We want to bid for the next round of police and fire-service tenders, and for that we need a foldable quadcopter with a gimbal camera. One officer carries it, opens it with gloves on and flies it to search or to look at a fire. The view has to combine an ordinary camera, a thermal camera and a laser distance reading out to 1 km. It must keep the picture level when the aircraft tilts 30° any way, and look straight down even with the nose 15° up. It should hover for half an hour on one battery, and also be able to lift 400 g of extra equipment.

That equipment exists already. It bolts on top with four M2.5 screws: a pair 48 mm apart across the aircraft, and a pair 35 mm apart along the centre line, whose middle is 69 mm behind the first pair. It plugs into USB-C, and the ports must take the fattest standard plugs. Ready to fly without equipment, keep it under 1.1 kg. Folded, it goes in a foam pocket of 270 × 130 × 140 mm; the thin propeller blades have their own slits in the foam, so don't count them. Assume dry weather, 0 to 40 °C, and people who are rough with it: 28 N at any one motor, from a hard landing or from forcing an arm, must not break it. Batteries are changed in the field without tools. A propeller may need one small screwdriver, but nobody may be able to fit the wrong one.

Plan on 3,000 a year. This is a premium product, though price still counts in the scoring. We're a plastics and small precision parts shop and we assemble by hand at benches, so tooling has to stay small enough to pay back at that number, and fiddly adjustment is out.

**Design reasoning**

## What the tender pins down

The estimate is 930 g ready to fly: battery 334, body 226, four arms 148, four rotors 80, gimbal 142. With 400 g on top, take-off weight is 1.33 × 9.81 = 13 N. Three cases size the structure and drives:

- hover with the equipment, for the motors;
- full thrust, which tries to fold the arms;
- 28 N at one motor, for arms and hinges.

## Layout choices

| Question | Chosen | Alternative | Why it loses |
|---|---|---|---|
| Arms | Folding along the flanks, wires left joined | Plug-in | Loose parts, and motor contacts to join with gloves on |
| Hinge axes | Leaning 5.5° forward | Upright | The rear hub would meet the open front arm |
| Propeller | 220 mm | 250 mm | Front and rear motors on a side are 242 mm apart, so the discs overlap |
| Gimbal place | Nose | Under the belly | The folded hubs stand 89 mm above the belly; 58 mm of gimbal below it makes 147 mm, over the pocket's 140 |
| Gimbal axes | Pan, roll, pitch | No roll | The horizon tilts in every bank |
| Battery | Slides in from the tail | Top hatch | The equipment is bolted there |

The lean matters because the rear arms fold first. On upright axes the top of the rear hub would stay near 54 mm above the ground, while the underside of the open front arm is at about 43 mm where they cross. With the lean, the rear motor dives and its hub passes at about 34 mm. The front arms then fold above, rising as they go.

## Lift and power

Ideal hover power for 9.1 N over four 220 mm discs is about 46 W. I budget 150 W for real propellers, motors and electronics. Four 3.85 V, 5 Ah cells hold 77 Wh.

Each propeller should give about 8 N at 12,400 rpm, 32 N in all. The heavy nose puts the centre of mass about 37 mm ahead of the rotors' middle, so a front rotor carries 3 N in hover and 4.3 N with the equipment.

The motors drive directly, with no gearing to maintain. Two propellers turn each way. Their spindles are 5 mm with flats 4.2 mm apart, and 5.6 mm with flats 3.6 mm apart. One is too thick for the other's socket, and the other too wide over its flats, so neither hub fits the wrong motor.

## Holding an arm open

Each hinge holds a spring and two face cams. At both ends of travel the cams stand on 55° flanks and pull the arm against a moulded stop. A plain friction joint would not draw it there.

The spring has 1.3 mm wire, a mean diameter of 6.3 mm and 2.5 active coils, about 45 N/mm. Squeezed 1.63 mm it gives 74 N, so the detent is 74 × tan 55° × 3.9 mm = 0.41 N·m before friction.

| Axis | Needs | Has |
|---|---|---|
| Front fold | 0.15 N·m from thrust + 0.13 motor reaction = 0.28 | 0.41 N·m |
| Rear fold | 0.04 + 0.13 = 0.17 N·m | 0.41 N·m |
| Front rotor with equipment | 0.13 × 4.3/8 = 0.07 N·m | 0.05 rated, 0.13 peak |
| Gimbal pitch, 100°/s in 0.05 s | 1.9 × 10⁻⁵ kg·m² × 35 rad/s² = 0.7 mN·m | 7 rated, 20 peak |
| Gimbal pan, held 30° bank | 0.142 kg × 9.81 × 14 mm × sin 30° = 9.8 mN·m | 7 rated, 20 peak |

For the 28 N knock, the arm's weakest section is at the wire hole, 125 mm from the front motor. The moment is 3.5 N·m. The open channel section, about 85 mm³ without its cover, sees 41 MPa. Glass-filled nylon stands about 100 MPa once it has taken up moisture. In the knuckle, 3.8 N·m over 10.6 mm between supports makes 360 N, or 43 MPa under the 3 mm pin in the 2.8 mm lug.

## A level picture from the nose

Pitch runs from 35° up to 110° down from the body, roll 35° each way and pan 45° each way. Pins in notched rotor cups stop the axes beyond that. All three motors are gearless, so there is no backlash in the picture. Leads run through the hollow 4 mm shafts of pan and roll, and the head's own lead through its free pivot.

The gimbal hangs on four silicone dampers. The front pair stands over its centre of mass, because head and fork hang ahead of the pan axis. The bounce frequency is estimated at 35 Hz, well under the rotors' rate in hover, and is still to be tested.

## Pieces and how they are made

At 3,000 a year, single small moulds should pay back, but this isn't costed yet. Plates and spacers would save tools but add bench work.

| Pieces | Material | Process and what it asks |
|---|---|---|
| Frame, arms, arm covers, blades, hubs | PA6-GF30 | Injection moulded with draft; hinge holes drilled or reamed afterwards, for alignment |
| Shells, bezel, bay roof, legs, feet, hinge covers, latches | PC-ABS | Injection moulded, body walls 1.5 mm |
| Battery case and lid | PC-ABS V0 | Injection moulded, then welded |
| Lamp lenses; hub and port caps | PC; TPU | Injection moulded; the soft barbs strip from the tool |
| Pan arm, fork, head, heat sink | Aluminium A380 | Die-cast; motor seats of fork and head machined |
| Motor bases, gimbal carriers | 6061-T6 | Turned, both bearing seats in one chucking |
| Motor bells, hinge barrels, idler pin, lens rings | 6061-T6 | Turned; all but the camera ring also milled or drilled |
| Rotor cans, gimbal cups | 11SMnPb30 steel | Turned; steel carries the magnets' flux |
| Motor and gimbal shafts | Stainless 420 | Turned, hardened, ground |
| Hinge cams | Stainless 420 | Metal injection moulded, hardened |
| Blade pins | Stainless 304 | Cold headed, tail spun over |
| Damper plate, gimbal covers | 5052-H32 | Laser-cut flat |
| Springs; dampers | Spring steel; silicone | Coiled; pressed in a mould |
| Four circuit boards | FR4 | Parts placed and reflowed |

Bearings, stators, magnets, cells, sensors, fan and plugs are bought.

## Wires, assembly and repair

Three phase wires and a lamp lead lie in each arm's open channel before its cover is welded on. They leave through a soft bush, pass round the knuckle and form a free bow in the body, which takes up the fold.

1. Build the motors and arms; hinge the arms to the frame.
2. Build the gimbal from the head up, threading the leads through the hollow shafts; hang it on its dampers.
3. Fit the contact block, gimbal board, bay roof and motor board; solder the arm wires.
4. Fit the main board and heat sink, then close top and belly.
5. Fit the propellers and slide in the battery.

Two side buttons, pressed 1.5 mm, release the battery. A propeller comes off with one screw under a pull-off cap.

## Check against the brief

| Target | Verdict |
|---|---|
| Half-hour hover | Not met with a reserve to land on: 77 Wh / 150 W = 31 min, but to an empty battery; to be tested. The pack needs larger cells, to be worked out together with the weight they add and with a larger case and bay, as the present cells fill theirs |
| 400 g of equipment | Not met for a lasting hover: 32 N of lift for 13 N; front motors run above rated torque, so heating is to be tested. They must give way to motors rated above 0.08 N·m, whose extra weight costs hover time: at 1.1 kg plus equipment a front rotor carries 4.3 × 1.5/1.33 = 4.85 N, which takes 0.13 × 4.85/8 = 0.079 N·m |
| Under 1.1 kg | To be worked out: 930 g estimated as drawn, but larger cells, their case and stronger motors must share the 170 g left |
| Folded pocket | Met as drawn: about 236 × 112 × 123 mm with hubs, without blades; fold and size are to be checked again with the larger pack and motors |
| Level at 30° tilt, plumb at 15° nose-up | Angles met: 35° of roll and pitch for 30°, and 110° down for 90 + 15 = 105°; a lasting 30° bank not met, as pan then needs 9.8 mN·m and is rated for 7; its heating is to be tested. It needs a motor rated above 9.8 mN·m, for which room in the nose has to be worked out |
| Camera, thermal camera, distance to 1 km | Met: all three are in the head, the laser rated for 1,500 m |
| Opened with gloves on | About 4 N at the motor frees an arm (at the top of the flank 2.1 mm × 45 N/mm × tan 55° × 3.9 mm = 0.53 N·m, over 137 mm), before friction; to be tested |
| 28 N at a motor | To be tested: arm section and hinge lug hold on paper, but forcing an open front arm puts over 700 N on a stop that has a lever of only 5 mm. The stop needs a longer lever and a larger face; these and the arm's sideways bending at the wire hole have to be worked out before release |
| Battery without tools | Met: two buttons pressed 1.5 mm by hand free it |
| Propeller with one screwdriver, never the wrong one | Met: one M2 screw, and a wrong hub is 0.5 mm too tight. The hub screw has a dry locking patch: liquid thread lock would have to be put on afresh each time, and without it a propeller can come off in flight. A used patch holds less, so each spare propeller comes with a new screw, and the old one is thrown away |
| Screw pattern and USB-C | Pattern met: pairs 48 and 35 mm apart, 69 mm between their middles. All four bosses end at one height: if they followed the shell they would differ by over 2.5 mm, and a flat base would need spacers. The port caps must come off first, as they stand up to 1.4 mm above the bosses; USB-C met: 13.2 × 7.4 mm wells take a 12.35 × 6.5 mm plug body |
| 0 to 40 °C, dry | To be tested, above all the motor board at long full thrust, once its losses and cooling air have been worked out |
| Price and tooling | Not costed: tools for 27 plastic mouldings, three metal-injection-moulded cams, five die-castings and the dampers have to be quoted first |
| No fiddly adjustment | None drawn: wave washers set the gimbal bearings' preload; threading its leads is to be tried at the bench |

The larger cells with their case and bay, the stronger rotor motors, the stronger pan motor and the stronger front arm stops are not in the model that follows, and it cannot be released before they are.

Some weak spots remain. The cooling slots are open, so it has no rain rating; the brief assumes dry weather. The level head clears the ground by 7 mm, and at full roll the fork would touch it: longer legs, or a limit on roll while it stands, must come before release. The head passes the pan hub by an estimated 0.65 mm in the tightest pose, and can graze it if rolled further by hand with the power off. The roll cup needs a narrower notch, as its stop lies at 54°. Replacing an arm needs soldering, and the welded battery cannot be repaired.

design.py (build123d, millimetres) builds the pieces and their assembly, and ends with product, the parts list, where each made piece names the folder of its shop programs. Its other words: bodies: what moves as one, the first standing still; joins: how the copies of a body hold; joints: a tree, each at 0 in the pose drawn; stops: copies that meet at the end of a range; followers: pushed along until they touch; springs: their two ends; cables: drawn only; order: each copy with the way it comes from, and how far; show: about six seconds of the product at work; yearly: how many are made in a year; spec: the ratings, loads, sizes and flows of such a product; drives: what moves each axis; tools: tool points with their payload; balances: it walks, flies, swims or balances; tolerances: datums, sizes and fits that matter, by piece. Part 1 of 4:

FILE: design.py
"""Folding quadcopter with a three-sensor nose gimbal. The nose points to -y; +x is the aircraft's left."""
import math
from bisect import bisect
from functools import cache

from build123d import *


# ---- Body ----
WALL = 1.5
SEAM_GAP = 0.15
DRAFT = 1.0
COVE = WALL / 2  # radius of the inside corners between moulded walls
SHUT_OFF = 5  # where the halves of a mould close on each other, they lean so many degrees to the pull
# y; crown z; then x and z of the crease, its foot, the shoulder, the cheek, the beam line and the chine
HULL = [(-142, 81.2, 24.4, 78.4, 26.2, 77.6, 35.0, 79.6, 36.3, 73, 36.8, 63.8, 30.0, 59.0),
        (-126, 84.0, 24.4, 81.4, 26.2, 80.5, 36.0, 81.0, 37.3, 73, 37.8, 63.8, 31.0, 58.5),
        (-98, 86.9, 24.3, 84.9, 26.2, 83.3, 37.6, 82.4, 38.8, 73, 39.2, 63.8, 31.0, 58.5),
        (-90, 87.5, 24.2, 85.6, 26.2, 84.0, 37.9, 82.6, 39.0, 73, 39.4, 63.8, 31.0, 58.5),
        (-72, 88.6, 24.0, 86.8, 26.0, 85.3, 38.2, 82.8, 39.2, 74, 39.6, 63.8, 30.0, 57.5),
        (-52, 89.2, 23.8, 87.3, 25.6, 85.8, 28.6, 82.8, 37.4, 68.5, 38.2, 63.8, 27.0, 55),
        (-20, 89.4, 23.4, 87.6, 24.9, 85.8, 26.8, 82.4, 32.6, 70, 33.2, 65.6, 24.5, 53),
        (20, 88.2, 22.6, 86.8, 24.1, 85.0, 25.5, 82.0, 28.7, 73, 29.1, 68.2, 24.5, 52),
        (50, 85.8, 21.7, 84.6, 23.1, 83.0, 24.4, 80.4, 27.0, 74, 27.4, 70.2, 24.5, 52)]
HULL_ROUNDS = (1.0, 0.6, 1.2, 1.0, 0.7, 1.5)
# x; y and z of the brow; y and z of the chin; y of the tail
ENDS = [(0, -138.4, 80.8, -137.2, 65.0, 45.4), (12, -137.4, 80.0, -136.2, 64.0, 44.4), (23, -134.2, 77.9, -132.8, 60.4, 41.6),
        (29, -129.8, 78.4, -128.6, 58.2, 39.6), (36, -122.2, 80.8, -121.2, 57.6, 37.0), (42, -114.6, 82.6, -113.8, 57.6, 34.6)]
BEZEL_SEAM = [(12, -132.8), (24.4, -130.2), (45, -110)]  # x, y
SHELL_SEAM = [(-160, 65), (-48, 65), (70, 72.6)]  # y, z
TUB = [(12, 22.8, -68.6, 27), (14.2, 24.9, -70, 33), (18, 25.3, -72.2, 39.5), (61, 27, -97, 42)]  # z, half width, front y, rear y
BELLY_Z, BELLY_SEAM = TUB[0][0], TUB[2][0]
NOSE_FLOOR = 58.5
DECK_Z, DECK_FRONT = 31, -60  # top of the battery deck
MOUNTS = [(24, -69, 90.3), (-24, -69, 90.3), (0, -17.5, 90.3), (0, 17.5, 90.3)]  # payload bosses, M2.5, all at one height for a flat base
MOUNT_D, INSERT_D, INSERT_L = 8.2, 3.5, 4  # the insert is drawn at the size of its hole, without the 4 mm knurl that melts into it
PORTS = [(0, -68.5, 89.1), (0, -0.5, 89.4)]
CAP_W, CAP_L, CAP_H, CAP_BEAD = 16.6, 10.4, 2.3, 0.12
PORT_W, PORT_L, PORT_R, PORT_DEPTH = 13.2, 7.4, 1.5, 3  # takes the largest USB Type-C overmould, 12.35 x 6.5
USB_MOUTH, USB_TONGUE = (8.34, 2.56, 6.2), (6.69, 0.7, 4.45)  # USB Type-C receptacle
SENSOR_W, SENSOR_H, SENSOR_T, SENSOR_EYES = 19.4, 8.6, 4.5, 10.4
NOSE_SENSOR = Plane((0, -137.5, 74), x_dir=(1, 0, 0), z_dir=(0, -1, 0))
FLANK_SENSOR = Plane((31.7, 31, 76.8), x_dir=(0, 1, 0), z_dir=(1, 0, 0))
TAIL_SENSOR = Plane((0, 45.8, 77.5), x_dir=(-1, 0, 0), z_dir=(0, 1, 0))
VENT_PITCH, VENT_W, VENT_Z, VENT_COUNT, VENT_OUTER = 2.3, 1.1, (25.5, 39), 11, 14.8
GRILLE_W, GRILLE_Z, GRILLE_RIM = 35.4, (19.6, 42), (0.9, 0.4)
POD_BLEND, FLANK_LEAN = (2, 3.6), 20  # at the root of a flank sensor's pod: width, length
OUTLET_Y, OUTLET_PITCH = 29.5, 4  # cooling outlets under the tail
TAIL_VENT, TAIL_VENT_X = (1.5, 8), (12.2, 15.2, 18.2, 21.2)  # the air from grille and gimbal well passes over the motor board and leaves here
SERVICE_PORT_Z = 23.3  # USB Type-C, under the battery
CARD_Y, CARD_TAB, CARD_SLOT = 6.5, (23.3, 17), (13, 2.6, 23.8)  # microSD in the right flank: the board's tab; width, height and z of the slot

# ---- Bosses and boards inside the body ----
PILOT_D, CLEAR_D, BOSS_D, PILOT_L = 1.3, 2.0, 4.0, 5.6  # for 1.7 mm thread-forming screws
SMALL_PILOT, SMALL_CLEAR = 1.1, 1.6  # for the 1.4 mm ones at the hinges
PCB = 1.6
ROOF_Z, ROOF_T = 70, 1.3
ROOF_POSTS = [(25.2, -33), (25.2, -7)]
ROOF_RIB, COMB_X = (17.6, 1, 2.6), (23, 25.6)  # x, width and height; the combs hold the arms' wires under their solder joints
SHELL_POSTS = [(15, -65), (9, 31)]
NOSE_POST, NOSE_POST_Z = (31.5, -110), 64
BEZEL_POST, BEZEL_LUG_T = (8.5, -128, 67.6), 1.5
MOTOR_BOARD, MOTOR_BOARD_AT, MOTOR_BOARD_HOLES = (50, 84), (0, -17, 75.3), (21.5, 38.5)
MAIN_BOARD, MAIN_BOARD_AT, MAIN_BOARD_HOLES = (39, 92), (0, -8.4, 26.5), [(16, -42.6), (16, 3.4), (16, 42)]
GIMBAL_BOARD, GIMBAL_BOARD_AT, GIMBAL_BOARD_HOLE = (64, 28), (0, -93, 70.5), 28.5
# where the wires meet the boards, from each board's middle
PHASE_X, PHASE_Y, LAMP_PAD, POWER_PAD, DATA_PAD = 23.2, (25.6, 30, 34.4), (22.6, 21.6), (11.5, -39.2), (0, -32)
TAIL_SOCKET_X, LINK_X, ANTENNA_PAD, FAN_SOCKET_Y, EYE_SOCKET_Y = 4.2, (5, -8.5), (16, -35), -24, 20
GIMBAL_SOCKETS = {"pan": -19.6, "roll": -8.6, "pitch": 2.4, "head": 12.9, "nose": 21.9, "link": -20.5, "satellite": 3.5, "power": 19}
POWER_HOLE, CELL_TAB_X, BUTTON_PAD, PROBE_PAD = 2.7, 16, (0, 15.7), (-4, 15.7)
PROCESSOR, PROCESSOR_Y, THERMAL_PAD = (14, 1.3), -28, (1, 0.75)  # the pad: free and squeezed
SINK_GAP, SINK_T, FIN_H, FIN_PITCH = 3.4, 1.4, 6, 3.6
DRIVER_HOLE = 4  # through the main board, under the rear shell screws
BELLY_POSTS = [(21.6, -54), (21.6, 20)]
SATELLITE_AT, SATELLITE_HOLE = (0, -106, 78.4), 16
CONTACT_AT, CONTACT_HOLE, CONTACT_RIB = (0, -78.6, 57.5), 15.5, 1.3
CONTACTS = dict(zip(range(-9, 10, 2), ["PACK+"] * 4 + ["SDA", "SCL"] + ["PACK-"] * 4))  # x of each blade, for plug, socket, both boards and the leads
PLUS_SIDE = -1 if CONTACTS[min(CONTACTS)] == "PACK+" else 1
FAN_AT, FAN = (0, -62.5, BELLY_Z + WALL), (15, 5)
DOWN_SENSOR_Y, DOWN_EYES = 12, 11

PACK_HALF, PACK_Y, PACK_Z, PACK_SPLIT, PACK_WALL = 22.4, (-74.6, 50), (31.3, 69.8), 61, 1.2
PACK_COVE, PACK_CORNER, PACK_RIB = PACK_WALL / 2, 1, 1  # inside radii at the floor and between upright walls; the walls round each latch
CELL, CELL_Y, CELL_EDGE = (41, 94, 8.5), -18, 0.8
FOAM, FOAM_X = (12, 80, 3), 11  # squeezed by the lid; the cells swell into it
PACK_PLAY = 0.2
PACK_BOARD, PACK_BOARD_Y, PACK_BOARD_T = (40, 34), -68, 1.2
LATCH_Y, LATCH_BUTTON, LATCH_TIP, LATCH_TRAVEL, LATCH_HOOK_Y = 36.5, (10, 9), 29.5, 1.5, 26
LATCH_RIB, LATCH_SKIRT, LATCH_PLAY, LATCH_ARM_H, LATCH_HOOK = 9, 11, 0.15, 7.6, 1.35
LATCH_SPRING = (0.5, 5, 12, 25)  # wire, outside, active coils, free length

# ---- Folding hinges ----
LEAN = 5.5  # both axes lean forward: the front arms rise over the ears, the rear motors dive under the front arms
FRONT_HINGE = Pos(35.6, -71, 50.5) * Rot(LEAN, 0, 0)
REAR_HINGE = Pos(36, 28, 36.4) * Rot(LEAN, 0, 0)
FRONT_FOLD, REAR_FOLD = 108, 130
KNUCKLE_R, KNUCKLE_H = 7.5, 11.6
KNUCKLE_CORES = [(8.4, 3.3), (7.2, -5.1)]  # the slanted bore is cored from both ends, then reamed: each core's diameter, and where it crosses the axis
LUG_GAP, LUG_T = 12.2, 2.8
FRONT_OPEN_STOP, FRONT_FOLD_STOP, REAR_OPEN_STOP, REAR_FOLD_STOP = 9.27, 4.45, 5.15, 5  # stop faces, from the axis
EAR = [(-12, 15.6), (1.8, 15), (5, 7), (5.7, -0.6), (3.4, -4.6), (-12, -14.6)]
EAR_RIDGE = [(-12, 15), (-8.2, 14.6), (-7.6, 7), (-7.6, 0), (-8.4, -4), (-12, -7)]
SHOULDER = [(-8.9, -12, -9.6, 4.9, 14.4), (-6.1, -13.4, -10.6, 5, 14.4), (6.5, -19.4, -11.4, 5.2, 14.4), (13.4, -22, -13.4, 1.8, 13)]  # z, root y, tip y, outer x, rear y
REAR_WEB = (37.5, 39.5, 34.5)  # front and rear y, outer x: with the tail's wall it makes a frame that carries the rear ear
BARREL_D, BARREL_BORE, BARREL_Z, BARREL_TOP, BARREL_FIT = 10, 8, (-3.4, 6), 1, 0.06  # cartridge; its barrel is knurled, and ends clear of the ledge that the reamer leaves
KNUCKLE_STEP = (-3.8, -4.4)  # the cone on which the sliding cam's keys rest while the arm is off
HINGE_PIN, HINGE_PIN_L, BARREL_PIN_HOLE, BARREL_SLOT = 3, 18, 3.07, 2.7
PIVOT_SCREW = (16, 2.8, 5.5, 1.3)  # the rear pivots: length of the shoulder and of the M2 thread, diameter and height of the head
FRONT_CAM_SCREWS, REAR_CAM_SCREWS = [(0, 6.3), (0, -6.3)], [(-5, 4.2), (-5, -4.2)]
CAM_TOP, CAM_LAND, CAM_LEAD, CAM_KEY, CAM_FLANGE = -4, 0.4, 5.5, 2, 1.2
CAM_FLANK, CAM_RAMP = (1, 55), (0.5, 22)  # rise and angle: the flank holds 0.4 to 0.5 N m without friction, the ramp draws the arm home from 24 degrees
CAM_DEPTH = CAM_FLANK[0] + CAM_RAMP[0]
CAM_SEAT = CAM_TOP - CAM_DEPTH + (BARREL_BORE / 2 - 0.1) * math.sin(math.radians(CAM_LEAD)) * math.tan(math.radians(CAM_FLANK[1]))
CAM_H, CAM_BORE, LUG_PIN_HOLE = 2.7, 3.04, 3.03  # a front pin is bonded into the fixed cam, and slides into the far lug
HINGE_SPRING = (1.3, 7.6, 2.5, 8.9)  # wire, outside, active coils, free length; its ends are closed and ground
COVER_SCREW, EAR_SCREW = (0, 11.2), (-6.4, 13.1)  # one screw from below holds each hinge's cover

# ---- Arms: origin on the motor seat, z along the rotor, x away from the hinge ----
FRONT_SEAT, FRONT_AXIS = (163, -120.4, 51.1), (-0.06, 0.08, 1)
REAR_SEAT, REAR_AXIS = (132.5, 119.8, 23.9), (0.1, -0.05, 1)
FRONT_BEAM = [(-136.1, 4.9, 5.5, 16.3), (-75, 4.7, -2, 8.1), (-26, 4.5, -7.4, 1.8), (-15, 5.6, -8.5, 1.1), (-8, 8.4, -8.8, 2.0)]  # x, half width, underside, top
REAR_BEAM = [(-133.6, 5.7, 2, 12), (-121, 5.6, 1.3, 10.9), (-75, 5.3, -5.4, 3.9), (-26, 5.0, -9.7, -2), (-15, 6.0, -11, -1.4), (-8, 8.4, -11.8, 2.0)]
FRONT_POD, REAR_POD, SEAT_T = 9, 12, 1.8
MOTOR_SCREW_SEAT = 4.2  # flat under each head, where the pod's inside corner is rounded
POD_STEP = (0.3, 1.5)  # round the top of a front pod: width, height
ARM_COVER_T, WIRE_HOLE = 1.1, (10.8, 3.5)  # the wires leave through a bush in the middle of a side wall: from the hinge, and across
LEG_SCREW = (3, 8.1)
LEG_LEAN, LEG_FLOOR = 20.5, -47.2
LEG = [(-9, -11.5, 11.8, 11.4), (-11.6, -9.6, 10.7, 9.8), (-15.5, -6.2, 9.1, 5.4), (-21, -7.2, 6.8, 4.4), (-44.6, -13.8, -4, 3.4), (-47.6, -14, -5.4, 3.2), (-49.2, -13.1, -7.2, 2.7)]  # z, inner x, outer x, half width
LEG_ROOM = [(-8, -8.6, 10.8, 4.6), (-11.6, -6.6, 9.3, 4.4), (-15.5, -5.2, 7.7, 3.9), (-21, -5.9, 5.4, 3.1), (-44, -12.3, -5.2, 2.1), (LEG_FLOOR, -12.4, -7, 1.7)]
FOOT_ROOM = [(-11, -3.6, 9.7, 3.5), (-16.4, 1, 9.2, 2.9), (-21.1, 4, 8.4, 2)]
FOOT = [(-12, -11.4, 11.4, 11.4), (-13.3, -10.2, 10.9, 10.6), (-13.8, -4, 10.7, 4.6), (-17.6, 0.6, 10.3, 3.8), (-22.5, 3.2, 9.4, 2.9)]
PAD_D, PAD_T = 5, 1
LENS_W, LENS_L, LENS_T, LENS_PLUG = 6.8, 9, 1.1, (4.6, 6.4, 1.4)
LAMP_SURROUND = (8.8, 11, 2.6)  # on a front leg: width, height, corner radius
COMPASS, COMPASS_AT = (4, 1.2, 6), (-1.6, 1.4, -28)  # in the left front leg, far from the battery's current

MOTOR_D, MOTOR_H = 24, 17.1
BASE_T, SPIGOT_D, SPIGOT_H, MOTOR_PCD, LEAD_HOLE = 1.6, 20, 2, 16, (7.4, 3.4)
TUBE_D, TUBE_TOP, BEARING_Z = 8.4, 12.6, (0.4, 9.6)
BEARING_SEAT = 6.99  # presses on the 7 mm outer rings
SHIM = (4.2, 0.3)  # carries the thrust from the clip to the inner ring alone
CLIP_Z, CLIP_T = BEARING_Z[0] - SHIM[1], 0.6
CLIP_WAY, CLIP_WAY_AT = (8, 3.2), 60  # a pocket in which the shaft's clip is pushed on sideways: width, offset; its angle
STATOR_D, STATOR_Z = 19.6, (4, 12)
CAN_BORE, CAN_Z = 22.4, (2.1, 13.8)
BELL_WEB, BELL_GROOVE = 14.6, 15.2
SHAFT_D, SHAFT_Z = 3, (-1.7, 19.2)
SPINDLE_Z = (23.4, 26.8)
SPINDLE_CCW, SPINDLE_CW = (5, 4.2), (5.6, 3.6)  # diameter and flats: neither hand's hub goes on the other's spindle
BELL_VENT = [(5.2, -2.6), (7.7, -3.9), (7.7, -1.7), (9.7, -1.7), (9.7, 1.7), (7.7, 1.7), (7.7, 3.9), (5.2, 2.6)]
BELL_VENT_R, BELL_VENT_AT = 0.85, 45

# ---- Propellers: about 8 N each at 12,400 rpm ----
# Two of each hand: the front left and rear right ones are mirrored, so that each rotor's torque and the lean of its thrust turn the aircraft the same way
CCW = (False, True, True, False)  # front left, front right, rear left, rear right
ROTOR_ANGLES = (66.5, -75, 45, -76)  # from the arm
HUB_L, HUB_W, HUB_PLATE, HUB_GAP, BLADE_Z, PIVOT = 30, 7.6, 1.4, 2.2, 27.1, 11
BLADE_PIN, BLADE_EYE, BLADE_ROOT, BLADE_SWING = 2, 7.2, 2, 94
BLADE_PIN_STEM = 1.4  # the pin steps down to this on the hub's lower cheek
HUB_TOP = BLADE_Z + HUB_GAP / 2 + HUB_PLATE
HUB_PEG, HUB_PEG_HOLE = 5, 1.8
HUB_CAP, HUB_CAP_WAIST, HUB_CAP_SWEEP = (27.6, 6.2), 5.2, 22
BLADE_CAMBER, BLADE_NOSE, BLADE_EDGE = 0.06, 0.82, 0.3  # thickness of the round leading edge and of the trailing edge
BLADE_HEEL = (1.2, 0.86)  # so far ahead of the trailing edge the section is still so thick: the mould fills no longer taper
# radius, leading edge, trailing edge, pitch angle, thickness
BLADE = [(15.6, 3.5, -3.5, 0, 1.9), (19.5, 3.8, -4.2, 8, 1.9), (23, 4.2, -6.8, 15, 1.8), (26, 4.5, -11.2, 20, 1.7), (30, 4.6, -9.7, 20, 1.6), (36, 4.7, -8.6, 19, 1.5),
         (55, 4.3, -7.4, 15.5, 1.3), (80, 3.8, -6.0, 12, 1.1), (106, 3.2, -4.6, 10, 1.0), (109, 1.4, -4.4, 10, 0.95), (110, -1.5, -4.3, 10, 0.9)]

# ---- Gimbal: origin where the pan and roll axes cross ----
PAN_POSE = -3
GIMBAL_AT = (0, -113, 26)
PITCH_Y = -25.5
PAN_RANGE, ROLL_RANGE, PITCH_RANGE = (-45, 45), (-35, 35), (-35, 110)  # pitch: level at 35 degrees nose-down, plumb at 20 nose-up
HUB_R = 12
PAN_FACE, ROLL_FACE = 27.6, 2  # where the pan and roll rotors seat
PAN_RELIEF = 2  # the chamfer under the pan hub runs deeper in front, where the head's corners pass at full roll; its cone stands so far aft
POST_HALF, POST_Y, POST_ROUND = 7, (5.2, 16.4), 2.6
POST_GROMMET = (12.3, PAN_FACE - 2)  # y and z where the cables enter the post
FORK_INNER, FORK_OUTER, FORK_HALF, FORK_BACK, FORK_WALL, FORK_CAP_T = 25, 28.8, 6.2, -0.8, 1.7, 0.76
HEAD_HALF, HEAD_Z, HEAD_Y, HEAD_SPLIT, HEAD_WALL, HEAD_R = 20.5, (-19.2, 18.8), (-41.4, -7.6), -37.6, 1.3, 5
HEAD_SCREWS = [(14.6, -30.2, 1), (-14.6, -30.2, 1), (-8, -31.4, -1)]  # x, y, from above or below
LENS_FACE = -43.2
CAMERA_AT, CAMERA_RING = (-11.2, -8.2), (14, 8.4)  # x, z; outside and inside diameter
THERMAL_AT, THERMAL_RING = (7.3, -6.8), (16.4, 11)
RANGER_Z, RANGER_WINDOW = 10.4, (24.4, 11)
CAMERA_BODY, THERMAL_BODY, RANGER_BODY = 11, 19, (24.4, 11.6)
G_MOTOR_D, G_MOTOR_H, G_FLANGE, G_WEB, G_TUBE_TOP = 20.4, 11, 2.4, 8.7, 8.3
G_BEARING_Z, G_STATOR_D, G_STATOR_Z, G_CUP_BORE, G_CUP_RIM = (0.7, 6.5), 16, (4.4, 7.6), 18.9, 2.8
G_SLIDING_SEAT, G_WAVE = 7.01, (6.8, 5.4, 0.1, 0.5)  # the wave washer behind the sliding outer ring: outside, inside, strip, and fitted height, 0.8 when free
G_SHAFT_D, G_SHAFT_BORE, G_SHAFT_HEAD, G_SHAFT_SEAT, LINER = 4, 3, (4.9, 0.5), 3.98, (2.96, 2.7)
IDLER_BORE, IDLER_LINER, G_LEAD_D = 2.4, (2.35, 1.95), 2
G_CARRIER_SCREW, G_CUP_SCREW, G_LEAD_HOLE = 7, 5.5, 6.8
G_STOP_R, G_STOP_PIN, G_NOTCH, PITCH_NOTCH, G_NOTCH_Z = 9.1, 1.5, 122, 164, 4.3  # the stops lie 54 and 77 degrees to each side
PITCH_SCREWS, PITCH_WALL = [(8, -2), (-8, -2)], 1.6  # y and z from the pitch axis; not opposite, so the cup fits one way only
HALL_R, HALL_ANGLES = 8.2, (45, 135)  # 90 degrees times 7 pole pairs is 270 electrical: sine and cosine
DAMPERS = [(20.5, -14), (19.5, 14)]  # from the pan axis: the front pair stands over the gimbal's centre of mass
DAMPER_NECK, DAMPER_WAIST, DAMPER_KNOB, DAMPER_SEAT = 3.4, 3.8, 1.5, NOSE_FLOOR + 0.8
PLATE_T, PLATE_RIM, PLATE_FRONT = 1.52, 3.6, -10.6
PLATE_Z = GIMBAL_AT[2] + PAN_FACE + G_MOTOR_H


# ======== Shape helpers ========
SUB, UP, DOWN = Mode.SUBTRACT, (0, 0, 1), (0, 0, -1)


def tan(degrees):
    return math.tan(math.radians(degrees))


def both(spots):
    """Each spot on the left, then its twin on the right."""
    return [(side * x, *rest) for x, *rest in spots for side in (1, -1)]


def twin(shape):
    return [shape, shape.mirror(Plane.YZ)]


def steps(a, b, n):
    return [a + (b - a) * i / n for i in range(n + 1)]


def between(rows, t):
    """The row at t, on curves that pass through the given rows and never overshoot them."""
    k = min(max(bisect([r[0] for r in rows], t) - 1, 0), len(rows) - 2)

    def slope(i, c):
        p, q = ((rows[j + 1][c] - rows[j][c]) / (rows[j + 1][0] - rows[j][0]) for j in (max(i - 1, 0), min(i, len(rows) - 2)))
        return 2 * p * q / (p + q) if p * q > 0 else 0

    h = rows[k + 1][0] - rows[k][0]
    u = (t - rows[k][0]) / h
    return [t] + [(1 + 2 * u) * (1 - u) ** 2 * rows[k][c] + u * (1 - u) ** 2 * h * slope(k, c)
                  + u * u * (3 - 2 * u) * rows[k + 1][c] + u * u * (u - 1) * h * slope(k + 1, c) for c in range(1, len(rows[0]))]


def inset(corners, by):
    """A clockwise polygon with every side moved inward."""
    moved = []
    for before, (u, v, *rest), after in zip(corners[-1:] + corners, corners, corners[1:] + corners[:1]):
        a, b = Vector(v - before[1], before[0] - u).normalized(), Vector(after[1] - v, u - after[0]).normalized()
        shift = (a + b) * (by / (1 + a.dot(b)))
        moved.append((u + shift.X, v + shift.Y, *rest))
    return moved


def ring(corners):
    """A closed wire through (x, y, z, reach) corners, each blended over its reach."""
    def towards(i, j):
        (*p, r), (*q, s) = corners[i % len(corners)], corners[j % len(corners)]
        way = Vector(q) - Vector(p)
        return Vector(p) + way * min(r / way.length, 0.9 * r / (r + s))

    edges = []
    for i, corner in enumerate(corners):
        edges += [Edge.make_bezier(towards(i, i - 1), corner[:3], towards(i, i + 1)), Edge.make_line(towards(i, i + 1), towards(i + 1, i))]
    return Wire(edges)


def peg(at, way, d, length, draft=0):
    """A round boss or hole, d across at its start and narrower by its draft further on."""
    plane = Plane(at, z_dir=way)
    return Solid.make_cone(d / 2, d / 2 - length * tan(draft), length, plane) if draft else Solid.make_cylinder(d / 2, length, plane)


def block(x, y, z):
    return Solid.make_box(x[1] - x[0], y[1] - y[0], z[1] - z[0], Plane((x[0], y[0], z[0])))


def pad(plane, w, h, r, length, draft=0):
    """A rounded rectangle that rises from the plane with draft; a negative length sinks it."""
    wires = []
    for z in (0, length):
        less = abs(z) * tan(draft)
        wire = Wire.make_rect(w - 2 * less, h - 2 * less)
        wires.append(plane.offset(z).location * (wire.fillet_2d(max(r - less, 0.1), wire.vertices()) if r else wire))
    return Solid.make_loft(wires, True) if draft else Solid.extrude(Face(wires[0]), plane.z_dir * length)


def coved(room, end, radius=COVE):
    """A room to be cut from a moulding, with the edges of its floor (0) or its ceiling (-1) rounded."""
    return room.fillet(radius, room.edges().group_by(Axis.Z)[end])


def edges_near(shape, spots):
    """The edge that passes nearest to each spot."""
    return [shape.edges().sort_by_distance(spot)[0] for spot in spots]


def prism(plane, corners, start, end, draft=0):
    """A polygon on the plane, from start to end along its normal. With draft it must run clockwise."""
    wires = [plane.offset(z).location * Wire.make_polygon([c[:2] for c in inset(corners, abs(z - start) * tan(draft))]) for z in (start, end)]
    return Solid.make_loft(wires, True) if draft else Solid.extrude(Face(wires[0]), plane.z_dir * (end - start))


def level(x, y, z):
    return Plane((x, y, z), x_dir=(1, 0, 0), z_dir=UP)


def facing(x, y, z, way):
    """A plane whose normal is way (along x or y) and whose own y is up."""
    return Plane((x, y, z), x_dir=Vector(UP).cross(Vector(way)), z_dir=way)


def turned(profile):
    """The (radius, z) outline revolved about z."""
    with BuildPart() as part:
        with BuildSketch(Plane.XZ):
            Polygon(*profile, align=None)
        revolve(axis=Axis.Z)
    return part.part


def tube(outside, inside, z0, z1):
    return turned([(inside / 2, z0), (outside / 2, z0), (outside / 2, z1), (inside / 2, z1)])


def mirrored(shape, plane):
    with BuildPart() as part:
        add(shape.mirror(plane))
    return part.part


# ======== The skin of the body ========
@cache
def hull(wall=0):
    """Crown, shoulders and flanks, from before the nose to behind the tail."""
    wires = []
    for y in steps(HULL[0][0], HULL[-1][0], 40):
        _, crown, *row = between(HULL, y)
        half = list(zip(row[::2], row[1::2], HULL_ROUNDS))
        corners = inset([(0, 2 * crown - row[1], 40), *half, *((-x, z, r) for x, z, r in half[::-1])], wall)
        wires.append(ring([(x, y, z, r) for x, z, r in corners]))
    return Solid.make_loft(wires)


@cache
def ends(wall=0):
    """The swept nose with its brow and chin, and the tail."""
    rows = [(-x, *rest) for x, *rest in ENDS[:0:-1]] + ENDS
    wires = []
    for x in steps(rows[0][0], rows[-1][0], 22):
        _, brow_y, brow_z, chin_y, chin_z, tail = between(rows, x)
        back = wall * (math.hypot(1, between(rows, x + 0.5)[1] - between(rows, x - 0.5)[1]) - 1)
        corners = [(brow_y + back, brow_z, 1.2), (brow_y + back + 25, brow_z + 20, 1), (tail - 12, 104, 1), (tail + 0.4, 83, 2.5),
                   (tail + 3, 45, 1), (chin_y + back + 26, chin_z - 15, 1), (chin_y + back, chin_z, 1.5)]
        wires.append(ring([(x, y, z, r) for y, z, r in inset(corners, wall)]))
    return Solid.make_loft(wires)


@cache
def canopy(wall=0):
    return (hull(wall) & ends(wall)).solid()


def tub(rows, wall=0, ruled=True):
    """The lower body, with its leaning front and chamfered front corners."""
    wires = []
    for z, half, front, rear in rows:
        w, f, r = half - wall, front + 1.15 * wall, rear - wall
        wires.append(ring([(x, y, z, reach) for x, y, reach in ((w, r, 2.5), (w, f + 3.5, 1.2), (w - 3, f, 1.2), (3 - w, f, 1.2), (-w, f + 3.5, 1.2), (-w, r, 2.5))]))
    return Solid.make_loft(wires, ruled)


def tub_row(z):
    return between(TUB[2:], z)


def before_bezel_seam(gap, start=45, end=110, draft=0):
    line = [(-x, y) for x, y in BEZEL_SEAM[::-1]] + BEZEL_SEAM
    return prism(Plane.XY, [(x, y + gap) for x, y in line] + [(line[-1][0], -170), (line[0][0], -170)], start, end, draft)


def under_shell_seam(gap):
    return prism(Plane.YZ, [(y, z + gap) for y, z in SHELL_SEAM] + [(SHELL_SEAM[-1][0], -20), (SHELL_SEAM[0][0], -20)], -80, 80)


def sensor_window(plane):
    return pad(plane.offset(-8), SENSOR_W + 0.02, SENSOR_H + 0.02, SENSOR_H / 2 - 0.1, 10.5, -0.6)


# ======== Body pieces ========
def roof_height(x, y):
    """The height of the crown or the shoulder there."""
    _, crown, crease_x, crease, foot_x, foot, edge_x, edge, *_ = between(HULL, y)
    return crown - (crown - crease) * (x / crease_x) ** 2 if abs(x) < crease_x else foot + (edge - foot) * (abs(x) - foot_x) / (edge_x - foot_x)


def tail_vents():
    return [pad(facing(side * x, between(ENDS, x)[-1] - 2, TAIL_SENSOR.origin.Z, (0, 1, 0)), *TAIL_VENT, 0.6, 5, -0.6) for x in TAIL_VENT_X for side in (1, -1)]


def pod_blend():
    """It leans with the flank."""
    width, length = POD_BLEND
    blend = pad(FLANK_SENSOR.offset(-3.3 - length), SENSOR_W + 3.2 + 2 * width, SENSOR_H + 3.2 + 2 * width, SENSOR_H / 2 + 1.4 + width, length + 0.4, math.degrees(math.atan(width / length)))
    lean = Matrix([[1, 0, -tan(FLANK_LEAN), FLANK_SENSOR.origin.Z * tan(FLANK_LEAN)], [0, 1, 0, 0], [0, 0, 1, 0]])
    return (blend.transform_geometry(lean) & ends(0.2)) - under_shell_seam(SEAM_GAP)


@cache
def make_top_shell():
    with BuildPart() as shell:
        add(canopy() - under_shell_seam(SEAM_GAP) - before_bezel_seam(SEAM_GAP))
        pods = twin(pad(FLANK_SENSOR.offset(-8.5), SENSOR_W + 3.2, SENSOR_H + 3.2, SENSOR_H / 2 + 1.4, 8.5, DRAFT))
        add(pods + twin(pod_blend()) + [peg(at, DOWN, MOUNT_D, 6.2, -2) for at in MOUNTS] + [pad(level(*at), CAP_W - 1, CAP_L - 1, 4, -1.4) for at in PORTS])
        add(canopy(WALL), mode=SUB)
        # bosses for the inserts and screws, and collars under the ports
        posts = [(x, y, ROOF_Z + ROOF_T + 1.6) for x, y in both(SHELL_POSTS)] + [(x, y, NOSE_POST_Z) for x, y in both([NOSE_POST])] + both([(SATELLITE_HOLE, *SATELLITE_AT[1:])])
        bosses = [peg(at, UP, BOSS_D - 0.2, roof_height(*at[:2]) - 0.8 - at[2], -0.6) for at in posts] + [peg((x, y, z - 1.5), DOWN, 6.6, 4.2, DRAFT) for x, y, z in MOUNTS]
        add(bosses + [pad(level(x, y, z - 1.2), PORT_W + 2.6, PORT_L + 2.6, PORT_R + 1.3, 1.2 - PORT_DEPTH, DRAFT) for x, y, z in PORTS])
        holes = [peg(at, UP, PILOT_D, PILOT_L) for at in posts] + [peg(at, DOWN, INSERT_D + 0.03, INSERT_L + 0.6, 0.6) for at in MOUNTS]
        holes += [pad(level(x, y, z + 1), PORT_W, PORT_L, PORT_R, -5) for x, y, z in PORTS]
        add(holes + [*twin(sensor_window(FLANK_SENSOR)), sensor_window(TAIL_SENSOR), *tail_vents()], mode=SUB)
    return shell.part


def gate_relief():
    """Keeps the bezel's chin off what is left of the frame's gate."""
    return pad(facing(0, BEZEL_SEAM[0][1], 62, (0, -1, 0)), 10, 6, 0, 0.5, 5)


@cache
def bezel_moulding():
    with BuildPart() as bezel:
        add(canopy() & before_bezel_seam(0))
        add(canopy(WALL), mode=SUB)
        for x, y, z in both([BEZEL_POST]):  # lugs that lie on the frame's posts
            add(pad(facing(x, y + 2.6, z + BEZEL_LUG_T / 2, (0, -1, 0)), 5, BEZEL_LUG_T - 0.06, 0, 14, -0.55) & ends(WALL / 2))
        add([sensor_window(NOSE_SENSOR), gate_relief()], mode=SUB)
    return bezel.part


def make_nose_bezel():
    with BuildPart() as bezel:
        add(bezel_moulding())
        add([peg((x, y, z - 0.5), UP, CLEAR_D, BEZEL_LUG_T + 1) for x, y, z in both([BEZEL_POST])], mode=SUB)
    return bezel.part


def nail_notch():
    return pad(level(0, CAP_L / 2, 0), 5.5, 2.2, 0.8, 0.8, 10)


def make_port_cap():
    with BuildPart() as cap:
        with BuildSketch():
            RectangleRounded(CAP_W, CAP_L, CAP_L / 2 - 0.6)
        extrude(amount=CAP_H, taper=14)
        fillet(cap.edges().group_by(Axis.Z)[-1], 1.2)
        # the hollow plug is clear of the port but for a bead, and a nail lifts the rear lip
        for z, more in ((0, -0.1), (-1.3, -0.1), (-1.7, CAP_BEAD), (-2.4, -0.25)):
            with BuildSketch(Plane.XY.offset(z)):
                RectangleRounded(PORT_W + 2 * more, PORT_L + 2 * more, PORT_R + more)
        loft(ruled=True)
        add([pad(level(0, 0, -2.4), PORT_W - 2.4, PORT_L - 2.4, 0.8, 3.2, 2), nail_notch()], mode=SUB)
    return cap.part


def hinge_gap(corners):
    """The room between the two lugs of a hinge; it opens outward."""
    room = Solid.make_loft([Wire.make_polygon([(x, y, side * (LUG_GAP / 2 + x * tan(0.6))) for y, side in ((-40, -1), (40, -1), (40, 1), (-40, 1))]) for x in (-20, 20)], True)
    return room & prism(Plane.XY, corners, -10, 10)


def shoulder_loft(rows, wall=0):
    sections = [(z, inset([(-12, root, 0.5), (-12, rear, 0.5), (out - 1, rear - 0.4, 2), (out + 1, 3, 2), (out, tip, 1), (-9.6, root, 0.5)], wall)) for z, root, tip, out, rear in rows]
    return Solid.make_loft([ring([(x, y, z, r) for x, y, r in corners]) for z, corners in sections], True)


def front_shoulder():
    """Fairing, lugs and stops of the left front hinge, about the hinge's own axis."""
    with BuildPart() as shoulder:
        add(shoulder_loft(SHOULDER))
        add(hinge_gap([(-14, -FRONT_OPEN_STOP + 0.2), (12, -FRONT_OPEN_STOP - 0.1), (12, 20), (-14, 20)]), mode=SUB)
        add(prism(Plane.YZ, [(9.6, 0), (9.6, LUG_GAP / 2 + 1), (12, LUG_GAP / 2 + 1), (12, 0)], -10.4, -FRONT_FOLD_STOP, 1))
    return shoulder.part


def shoulder_pocket():
    """Cores out the shoulder from inside."""
    rows = [(-3, -12.8, -12.5, -6, -11.6), (6.5, -17.4, -12.9, -1, -10.6), (18, -20, -13.6, -0.6, -9.3)]
    fairing = Solid.make_loft([ring([(*corner, z, COVE) for corner in ((-13, root), (-9.6, root), (x, tip), (x, rear), (-13, rear))]) for z, root, tip, x, rear in rows], True)
    return FRONT_HINGE * (fairing + coved(pad(level(-4, -0.5, LUG_GAP / 2 + LUG_T), 10, 21, 1.5, 10, -7), 0))


def rear_lugs():
    """Ear, tongue and stops of the left rear hinge, about the hinge's own axis."""
    high = LUG_GAP / 2
    with BuildPart() as lugs:
        add(prism(Plane.XY, EAR, 0, high + LUG_T + 1))
        add(Solid.extrude(Face(ring([(-12, -7, 0, 0.5), (3.6, -3.2, 0, 3), (3.6, 3.2, 0, 3), (-12, 7, 0, 0.5)])), (0, 0, -high - LUG_T)))
        add(hinge_gap([(-14, -20), (12, -20), (12, 20), (-14, 20)]), mode=SUB)
        split(bisect_by=Plane((-7, 0, high + LUG_T), z_dir=(tan(0.6), 0, 1)), keep=Keep.BOTTOM)
        side = REAR_OPEN_STOP * math.sqrt(2)
        add(prism(Plane.XY, [(-12, 7.9), (-12, 11.7), (11.5 - side, 11.5), (8.1 - side, 8.1)], high + 1, 0.5, 0))
        add(prism(Plane.YZ, [(-11, 1), (-11, high + 1), (-9, high + 1), (-9, 1)], -12, -REAR_FOLD_STOP, 1))
    return lugs.part


def rear_web():
    """Behind the knuckle, from the open stop down to the belly's seam."""
    front, rear, out = REAR_WEB
    top = REAR_HINGE.position.Z + 2.2
    sides = [[(x, y + way * (x - 23) * tan(0.6), z) for x, z in ((23, top), (out, top), (out, DECK_Z - 2), (TUB[2][1] + 0.5, BELLY_SEAM + 1), (23, BELLY_SEAM + 1))] for y, way in ((front, 1), (rear, -1))]
    return Solid.make_loft([Wire.make_polygon(side) for side in sides], True)


def left_and_right(hinge):
    at = hinge.position
    return [hinge, Pos(-at.X, at.Y, at.Z) * Rot(LEAN, 0, 0)]


HINGES = left_and_right(FRONT_HINGE) + left_and_right(REAR_HINGE)
CARTRIDGES = HINGES[:2] + [HINGES[2] * Rot(180, 0, 0), HINGES[3] * Rot(0, 180, 0)]  # the front ones' fixed cams go in from below, the rear ones' from above
CAM_SCREWS = [FRONT_CAM_SCREWS] * 2 + [REAR_CAM_SCREWS] * 2
LUG_UNDER = -LUG_GAP / 2 - LUG_T


def hinged_tub():
    """The lower body with the lugs and stops of its four hinges. Their roots are rounded except where an open front arm bears."""
    high = LUG_GAP / 2
    front = [(-9, 0, z) for z in (high, -high, LUG_UNDER)] + [(-9, -FRONT_OPEN_STOP, 0)]
    rear = [(-10, 0, z) for z in (high, -high, LUG_UNDER, -LUG_UNDER)] + [(-10, 8, 3), (-4, 8, high), (-10, -9, 3), (-7, -9, high)]
    roots = [tuple((hinge * Pos(*spot)).position) for hinge, spots in ((FRONT_HINGE, front), (REAR_HINGE, rear)) for spot in spots]
    with BuildPart() as body:
        add([tub(TUB[2:]), *twin(FRONT_HINGE * front_shoulder()), *twin(REAR_HINGE * rear_lugs()), *twin(rear_web())])
        fillet(edges_near(body.part, both(roots)), COVE)
    return body.part


def hinge_holes(k):
    """The holes that are drilled in line through a hinge's lugs: place, diameter, depth."""
    screws = CAM_SCREWS[k] + [COVER_SCREW] * (k < 2)
    holes = [((0, 0), LUG_PIN_HOLE, LUG_GAP + 2 * LUG_T + 1), ((0, 0), BARREL_BORE, LUG_T + 1)] + [(at, SMALL_PILOT, LUG_T + 1) for at in screws]
    ear = [(HINGES[k] * Pos((-1) ** k * EAR_SCREW[0], EAR_SCREW[1], -LUG_UNDER) * Rot(180, 0, 0), SMALL_CLEAR, LUG_T + 1)] * (k > 1)
    return [(CARTRIDGES[k] * Pos(*at, LUG_UNDER), d, depth) for at, d, depth in holes] + ear


def board_holes(at, holes):
    return [(x, at[1] + y, at[2]) for x, y in both(holes)]


MAIN_SCREWS = board_holes(MAIN_BOARD_AT, MAIN_BOARD_HOLES)
MOTOR_SCREWS = board_holes(MOTOR_BOARD_AT, [(MOTOR_BOARD_HOLES[0], side * MOTOR_BOARD_HOLES[1]) for side in (-1, 1)])
GIMBAL_SCREWS = board_holes(GIMBAL_BOARD_AT, [(GIMBAL_BOARD_HOLE, 0)])
CONTACT_SCREWS = board_holes(CONTACT_AT, [(CONTACT_HOLE, 0)])
DAMPER_SPOTS = board_holes((0, GIMBAL_AT[1], DAMPER_SEAT), DAMPERS)
WIRE_WINDOWS = [(FRONT_HINGE, -4.6, -2.6), (REAR_HINGE, 3, -2.4)]  # y and z from the hinge


def front_wall(z, depth=0):
    """The y of the tub's leaning front at that height, or so deep behind it."""
    return tub_row(z)[2] + 1.15 * depth


@cache
def inside_tub(wall):
    return tub([tub_row(BELLY_SEAM - 1), tub_row(62.4)], wall)


PACK_GUIDE = PACK_HALF - (PACK_SPLIT - DECK_Z) * tan(0.6) + PACK_PLAY


def pack_way():
    """The opening in the tail, whose sides guide the pack."""
    return pad(level(0, 46, DECK_Z), 2 * PACK_GUIDE, 22, 0, 45, -0.6)


def under_deck(top):
    """All behind the deck's leaning front edge, up to that height."""
    front = [(DECK_FRONT - (DECK_Z - z) * tan(SHUT_OFF), z) for z in (0, top)]
    return prism(Plane.YZ, [*front, (60, top), (60, 0)], -30, 30)


def frame_rooms():
    """The battery bay with the well ahead of it, where two ribs take the push of the pack; the room under the deck."""
    ribs = [pad(level(x, y - 10, z - 0.5), CONTACT_RIB - 0.3, 20, 0, -30, -0.55) for x, y, z in CONTACT_SCREWS]
    bay = (inside_tub(WALL) - [under_deck(DECK_Z), *ribs]).solid()
    roots = [(x + side * CONTACT_RIB / 2, front_wall(z - 10, WALL), z - 10) for x, y, z in CONTACT_SCREWS for side in (1, -1)]
    bay = bay.fillet(COVE, edges_near(bay, roots) + [edge for edge in bay.edges() if abs(edge.center().Z - DECK_Z) < 0.01 and edge.center().Y > DECK_FRONT + 1])
    below = coved(pad(level(0, -17.2, BELLY_SEAM - 1), 47.6, 110.4, 1.5, DECK_Z - WALL - BELLY_SEAM + 1, DRAFT), -1)
    windows = [pad(level(0, y, DECK_Z + 1), 22, 26, 3, -4) for y in (-36, -2)] + [peg((x, y, DECK_Z + 1), DOWN, 4.6, 4) for x, y in both(SHELL_POSTS[1:])]
    return [bay, below & under_deck(DECK_Z + 1).moved(Pos(0, -1, 0)), *windows]


def frame_fittings():
    """Rails, guides and screw posts of the frame's inside."""
    with BuildPart() as fittings:
        rails = [block((x - 0.6, x + 0.6), (DECK_FRONT + 1, 34), (DECK_Z - 0.5, PACK_Z[0])) for x in (-19, 19)]
        under = [peg(at, UP, BOSS_D - 0.4, DECK_Z - at[2] - 0.5, -0.6) for at in MAIN_SCREWS]
        under += [pad(level(x + math.copysign(0.6, x), y, BELLY_SEAM), 4.8, 3.6, 1.5, DECK_Z - BELLY_SEAM - 0.5, -0.6) for x, y in both(BELLY_POSTS)]
        posts = [peg((x, y, ROOF_Z), DOWN, BOSS_D, ROOF_Z - DECK_Z + 0.5, -0.6) & (inside_tub(WALL / 2) + block((-30, 30), (y - 5, y + 5), (56 if y < -20 else 58.5, 80))) for x, y in both(ROOF_POSTS)]
        posts += [peg(at, DOWN, BOSS_D - 0.2, 36, -0.6) & inside_tub(WALL / 2) for at in CONTACT_SCREWS]
        posts += [peg((x, y, z + WALL), DOWN, 7, 2, -DRAFT) & canopy(0.3) for x, y, z in DAMPER_SPOTS]
        posts += [peg(at, DOWN, BOSS_D, at[2] - NOSE_FLOOR - 0.9, -DRAFT) for at in GIMBAL_SCREWS]
        posts += [peg((x, y, NOSE_POST_Z), DOWN, 6.2, NOSE_POST_Z - NOSE_FLOOR - 0.7, -DRAFT) for x, y in both([NOSE_POST])]
        posts += [peg(at, DOWN, BOSS_D - 0.2, at[2] - NOSE_FLOOR, -DRAFT) & canopy(WALL / 2) for at in both([BEZEL_POST])]
        guide = [(PACK_GUIDE, DECK_FRONT + 1), (PACK_GUIDE, DECK_FRONT + 14), (PACK_GUIDE + 2, DECK_FRONT + 19), (PACK_GUIDE + 2.4, DECK_FRONT + 19), (PACK_GUIDE + 2.4, DECK_FRONT + 1)]
        jamb = pad(level(PACK_GUIDE + 2.6, 43, ROOF_Z + 2), 6, 5, 0, -19, -0.6) & canopy(WALL / 2) & under_shell_seam(0)
        add(rails + under + posts + twin(prism(Plane.XY, guide, DECK_Z - 0.3, DECK_Z + 2.7)) + twin(jamb))
    return fittings.part


def vent_slots():
    slots = [((i - VENT_COUNT // 2) * VENT_PITCH, VENT_W) for i in range(VENT_COUNT)] + both([(VENT_OUTER, 2)])
    outline = [(front_wall(z, depth), z) for z, depth in ((VENT_Z[0], -1), (VENT_Z[1], -1), (VENT_Z[1], WALL + 0.3), (VENT_Z[0], WALL + 0.3))]
    return [prism(Plane.YZ, outline, x - w / 2, x + w / 2) for x, w in slots]


def flank_openings():
    """The flared wire windows and the latch slots of the left flank."""
    windows = [hinge * pad(facing(-12.8, y, z, (1, 0, 0)), 5.4, 6.2, 1.2, 5.2, -DRAFT) for hinge, y, z in WIRE_WINDOWS]
    windows += [hinge * pad(facing(-x, y, z, (1, 0, 0)), 5.2, 4.6, 1, 1.1, -35) for (hinge, y, z), x in zip(WIRE_WINDOWS, (10, 11))]
    return windows + [pad(facing(22.2, LATCH_Y + 10, PACK_SPLIT, (1, 0, 0)), LATCH_BUTTON[0] + 20.8, LATCH_BUTTON[1] + 0.8, 4.4, 9.4, -0.6),
                      pad(facing(22.6, LATCH_HOOK_Y - 2.2, PACK_SPLIT, (1, 0, 0)), 4.8, LATCH_ARM_H + 0.6, 0, 9)]


def card_slot():
    """It widens outward, so that a nail can push the card in."""
    return pad(facing(-23.4, CARD_Y, CARD_SLOT[2], (-1, 0, 0)), *CARD_SLOT[:2], 0.8, 3.4, -14)


def service_port():
    return pad(facing(0, 37.5, SERVICE_PORT_Z, (0, 1, 0)), PORT_W, PORT_L, PORT_R, 3.5, -DRAFT)


def grille_face(depth, more):
    """The grille's outline, so much wider, from the first to the second depth in the leaning front."""
    face = [(front_wall(z, deep), z) for z, deep in ((15, depth[0]), (50, depth[0]), (50, depth[1]), (15, depth[1]))]
    return pad(facing(0, -68, sum(GRILLE_Z) / 2, (0, -1, 0)), GRILLE_W + 2 * more, GRILLE_Z[1] - GRILLE_Z[0] + 2 * more, 2.5 + more, 22) & prism(Plane.YZ, face, -20, 20)

def frame_openings():
    """Screw holes, the gimbal's well, the service port and the card slot."""
    holes = [peg(at, DOWN, PILOT_D, PILOT_L) for at in [(x, y, ROOF_Z) for x, y in both(ROOF_POSTS)] + CONTACT_SCREWS + GIMBAL_SCREWS + both([BEZEL_POST])]
    holes += [peg(at, UP, PILOT_D, PILOT_L) for at in MAIN_SCREWS + [(x, y, BELLY_SEAM) for x, y in both(BELLY_POSTS)]]
    holes += [Pos(x, y, NOSE_POST_Z) * turned([(0, 1), (CLEAR_D / 2, 1), (CLEAR_D / 2, -WALL), (1.85, -WALL), (2, -9), (0, -9)]) for x, y in both([NOSE_POST])]
    holes += [peg((0, GIMBAL_AT[1], NOSE_FLOOR - 2), UP, 2 * HUB_R + 1.4, 6), *(peg((x, y, z - 1), UP, DAMPER_NECK, 3) for x, y, z in DAMPER_SPOTS), *(peg(at, DOWN, 5.2, 1.5, -10) for at in DAMPER_SPOTS)]
    holes += [copy for opening in flank_openings() for copy in twin(opening)]
    return holes + [service_port(), card_slot()]


@cache
def frame_moulding():
    with BuildPart() as frame:
        add(canopy() & (under_shell_seam(0) - before_bezel_seam(SEAM_GAP)))
        add([hinged_tub(), grille_face((-GRILLE_RIM[1], 0.5), GRILLE_RIM[0])])
        add([canopy(WALL), *frame_rooms(), *twin(shoulder_pocket())], mode=SUB)
        add(frame_fittings())
        # the sunk grille behind the gimbal, its slots, and the battery's way in
        add([grille_face((-1, 0.35), 0), *vent_slots(), pack_way(), *frame_openings()], mode=SUB)
    return frame.part


def make_frame():
    with BuildPart() as frame:
        add(frame_moulding())
        add([place * peg((0, 0, 0), UP, d, depth) for k in range(4) for place, d, depth in hinge_holes(k)], mode=SUB)
    return frame.part


EAR_TOP, EAR_SKIRT, EAR_RISE, COVER_WALL, COVER_BACK = LUG_GAP / 2 + LUG_T, 2.3, 6, 1, -9.3


def flank_side(rim):
    """What is cut from a hinge's cover along the flank; at its rim it clears the lug's rounded root."""
    way = math.copysign(1, rim)
    return prism(Plane.XZ, [(-14, 0), (COVER_BACK + COVE, 0), (COVER_BACK + COVE, rim), (COVER_BACK, rim + way * COVE), (COVER_BACK, way * 30), (-14, way * 30)], -20, 20)


def ear_dome(wall=0):
    rows = [(EAR_TOP - wall, inset(EAR, wall)), (EAR_TOP + EAR_SKIRT - wall, inset(EAR, wall + 0.06)), (EAR_TOP + EAR_RISE - 1.1 * wall, inset(EAR_RIDGE, wall))]
    return Solid.make_loft([ring([(x, y, z, 0.9) for x, y in corners]) for z, corners in rows], True)


@cache
def make_ear_cover_left():
    """The sloping cover over a rear hinge's cartridge."""
    with BuildPart() as cover:
        add(ear_dome())
        add([ear_dome(COVER_WALL), flank_side(EAR_TOP)], mode=SUB)
        add(peg((*EAR_SCREW, EAR_TOP), UP, 3.1, EAR_RISE, -0.6) & ear_dome(0.3))  # screw boss
        add(peg((*EAR_SCREW, EAR_TOP), UP, SMALL_PILOT, 3.8), mode=SUB)
    return cover.part


def make_ear_cover_right():
    return mirrored(make_ear_cover_left(), Plane.YZ)


def chin(wall=0):
    _, root, tip, out, rear = SHOULDER[0]
    rows = [SHOULDER[0], (LUG_UNDER - 2.4, root + 0.9, tip + 0.1, out - 0.1, rear - 0.1), (LUG_UNDER - 11, -7.4, -6.6, -9, rear - 0.6)]
    return shoulder_loft([(z + lift * wall, *rest) for (z, *rest), lift in zip(rows, (1, 1.1, 1.3))], wall)


@cache
def make_hinge_cover_left():
    """Blends a front shoulder into the flank below it, over the cartridge's flange."""
    with BuildPart() as cover:
        add(chin())
        add(chin(COVER_WALL), mode=SUB)
        add(peg((*COVER_SCREW, LUG_UNDER), DOWN, 5, 9, -DRAFT) & chin(0.3))
        add([peg((*COVER_SCREW, LUG_UNDER), DOWN, SMALL_CLEAR, 2), peg((*COVER_SCREW, LUG_UNDER - CAM_FLANGE), DOWN, 3, 9, -DRAFT), flank_side(LUG_UNDER)], mode=SUB)
    return cover.part


def make_hinge_cover_right():
    return mirrored(make_hinge_cover_left(), Plane.YZ)


BELLY_SCREW_Z = BELLY_SEAM - WALL
BELLY_ROOM = [(BELLY_Z + WALL, 23.6, -69.2, 25), (15.4, 24.8, -70.7, 32.6), (BELLY_SEAM + 0.5, 25.3, -72.5, 39.8)]


def belly_room():
    """Its floor is blended into the sloping walls."""
    corner = (z, half, front, rear) = BELLY_ROOM[0]
    floor, wall = (z, half - COVE, front + COVE, rear - COVE), [p + (q - p) / 3 for p, q in zip(*BELLY_ROOM[:2])]
    blend = [[(1 - u) ** 2 * p + 2 * u * (1 - u) * q + u * u * r for p, q, r in zip(floor, corner, wall)] for u in steps(0, 1, 3)]
    return [tub(blend, WALL, ruled=False), tub([wall, *BELLY_ROOM[1:]], WALL)]


@cache
def make_belly_cover():
    with BuildPart() as cover:
        add(tub([*TUB[:2], (BELLY_SEAM - 1.2, 25.2, -71.5, 39.1), TUB[2]]))
        add(belly_room(), mode=SUB)
        # screw wells, fan cradle, sensor eyes and air outlets
        for x, y in both(BELLY_POSTS):
            add(peg((x, y, BELLY_SEAM), DOWN, 5.8, 5, -DRAFT) & tub(TUB[:3], 0.5))
            add([peg((x, y, BELLY_SCREW_Z), DOWN, 3.6, 6, -DRAFT), peg((x, y, BELLY_SEAM), DOWN, CLEAR_D, 2)], mode=SUB)
        add(twin(pad(level(FAN[0] / 2 + 0.7, FAN_AT[1], BELLY_Z + 1), 1.2, FAN[1] + 1, 0, 3.4)))
        add([peg((0, DOWN_SENSOR_Y + side * DOWN_EYES / 2, BELLY_Z), UP, 7, 2) for side in (1, -1)], mode=SUB)
        with BuildSketch(Plane.XY.offset(BELLY_Z)):
            with Locations((0, OUTLET_Y)), GridLocations(OUTLET_PITCH, 1, 9, 1):
                SlotOverall(11, 2, rotation=90)
        extrude(amount=6, mode=SUB)
    return cover.part


WIRE_Y = [MOTOR_BOARD_AT[1] + end * y for end in (-1, 1) for y in (LAMP_PAD[1], *PHASE_Y)]


def make_bay_roof():
    """Closes the battery bay and carries the motor board."""
    with BuildPart() as roof:
        with BuildSketch(Plane.XY.offset(ROOF_Z)):
            with Locations((0, -16.5)):
                RectangleRounded(46, 105, 3)
            with Locations(*[(x - math.copysign(1.4, x), y) for x, y in both(ROOF_POSTS)]):
                RectangleRounded(7.6, 6, 2)
            with Locations(*both([(COMB_X[0], (wires[0] + wires[-1]) / 2) for wires in (WIRE_Y[:4], WIRE_Y[4:])])):
                RectangleRounded(2 * (COMB_X[1] - COMB_X[0]), PHASE_Y[-1] - LAMP_PAD[1] + 5, 1)
            with Locations(*both([(COMB_X[1], y) for y in WIRE_Y])):
                SlotOverall(2 * (COMB_X[1] - COMB_X[0]) + 0.2, 1.3, mode=SUB)
            with Locations(*both(ROOF_POSTS + SHELL_POSTS)):
                Circle(CLEAR_D / 2, mode=SUB)
            with Locations((0, -36), (0, 2)):
                RectangleRounded(26, 26, 4, mode=SUB)
        extrude(amount=ROOF_T)
        add([peg((x, y, z), DOWN, BOSS_D, z - ROOF_Z, -DRAFT) for x, y, z in MOTOR_SCREWS])
        add(twin(pad(level(ROOF_RIB[0], -10, ROOF_Z + ROOF_T), ROOF_RIB[1], 88, 0, ROOF_RIB[2], DRAFT)))
        add([peg(at, DOWN, PILOT_D, 6) for at in MOTOR_SCREWS], mode=SUB)
        add([peg((x, y, ROOF_Z), UP, 6.4, ROOF_T + 1.6, DRAFT) for x, y in both(SHELL_POSTS)])
        for x, y in both(SHELL_POSTS):
            add([peg((x, y, ROOF_Z), UP, 3.8, 1.6), peg((x, y, ROOF_Z), UP, CLEAR_D, 4)], mode=SUB)
    return roof.part


SINK_Z = MAIN_BOARD_AT[2] - PCB - SINK_GAP


def make_heat_sink():
    """Die-cast finned plate under the main board."""
    front, rear = MAIN_SCREWS[0][1] - 3.2, MAIN_SCREWS[2][1] + 3.2
    middle = (front + rear) / 2
    with BuildPart() as sink:
        add(pad(level(0, middle, SINK_Z), MAIN_BOARD[0] - 0.6, rear - front, 3, -SINK_T, 3))
        for x in steps(-3 * FIN_PITCH, 3 * FIN_PITCH, 6):
            add(pad(level(x, middle, SINK_Z - SINK_T), 1.6, rear - front - 2, 0, -FIN_H, 2.5))
        add(pad(level(0, PROCESSOR_Y, SINK_Z), PROCESSOR[0] + 0.4, PROCESSOR[0] + 0.4, 1, SINK_GAP - PROCESSOR[1] - THERMAL_PAD[1], 5))
        add([peg((x, y, SINK_Z), UP, 5.2, SINK_GAP, 3) for x, y, z in MAIN_SCREWS[:4]])
        add([peg((x, y, SINK_Z - SINK_T), UP, 2.5, SINK_GAP + SINK_T, 2) for x, y, z in MAIN_SCREWS[:4]], mode=SUB)
    return sink.part


def bare_board(size, holes, thickness=PCB):
    with BuildPart() as board:
        with BuildSketch():
            RectangleRounded(*size, 2)
            if holes:
                with Locations(*holes):
                    Circle(CLEAR_D / 2, mode=SUB)
        extrude(amount=thickness)
    return board.part


def make_motor_board():
    with BuildPart() as board:
        add(bare_board(MOTOR_BOARD, [(x, y - MOTOR_BOARD_AT[1]) for x, y, z in MOTOR_SCREWS]))
        with Locations(*both([POWER_PAD])):
            Hole(POWER_HOLE / 2)
    return board.part


DRIVER_HOLES = [(x, y - MAIN_BOARD_AT[1]) for x, y in both(SHELL_POSTS[1:])]
CARD_EDGES = [CARD_Y - MAIN_BOARD_AT[1] + side * CARD_TAB[1] / 2 for side in (-1, 1)]
MAIN_OUTLINE = [(x * MAIN_BOARD[0] / 2, y * MAIN_BOARD[1] / 2) for x, y in ((1, 1), (-1, 1), (-1, -1), (1, -1))]
MAIN_OUTLINE += [(MAIN_BOARD[0] / 2, CARD_EDGES[0]), (CARD_TAB[0], CARD_EDGES[0]), (CARD_TAB[0], CARD_EDGES[1]), (MAIN_BOARD[0] / 2, CARD_EDGES[1])]


def make_main_board():
    with BuildPart() as board:
        with BuildSketch() as outline:
            Polygon(*MAIN_OUTLINE, align=None)
            fillet(outline.vertices(), 1.5)
            with Locations(*both(MAIN_BOARD_HOLES)):
                Circle(CLEAR_D / 2, mode=SUB)
        extrude(amount=PCB)
        with Locations(*DRIVER_HOLES):
            Hole(DRIVER_HOLE / 2)
    return board.part
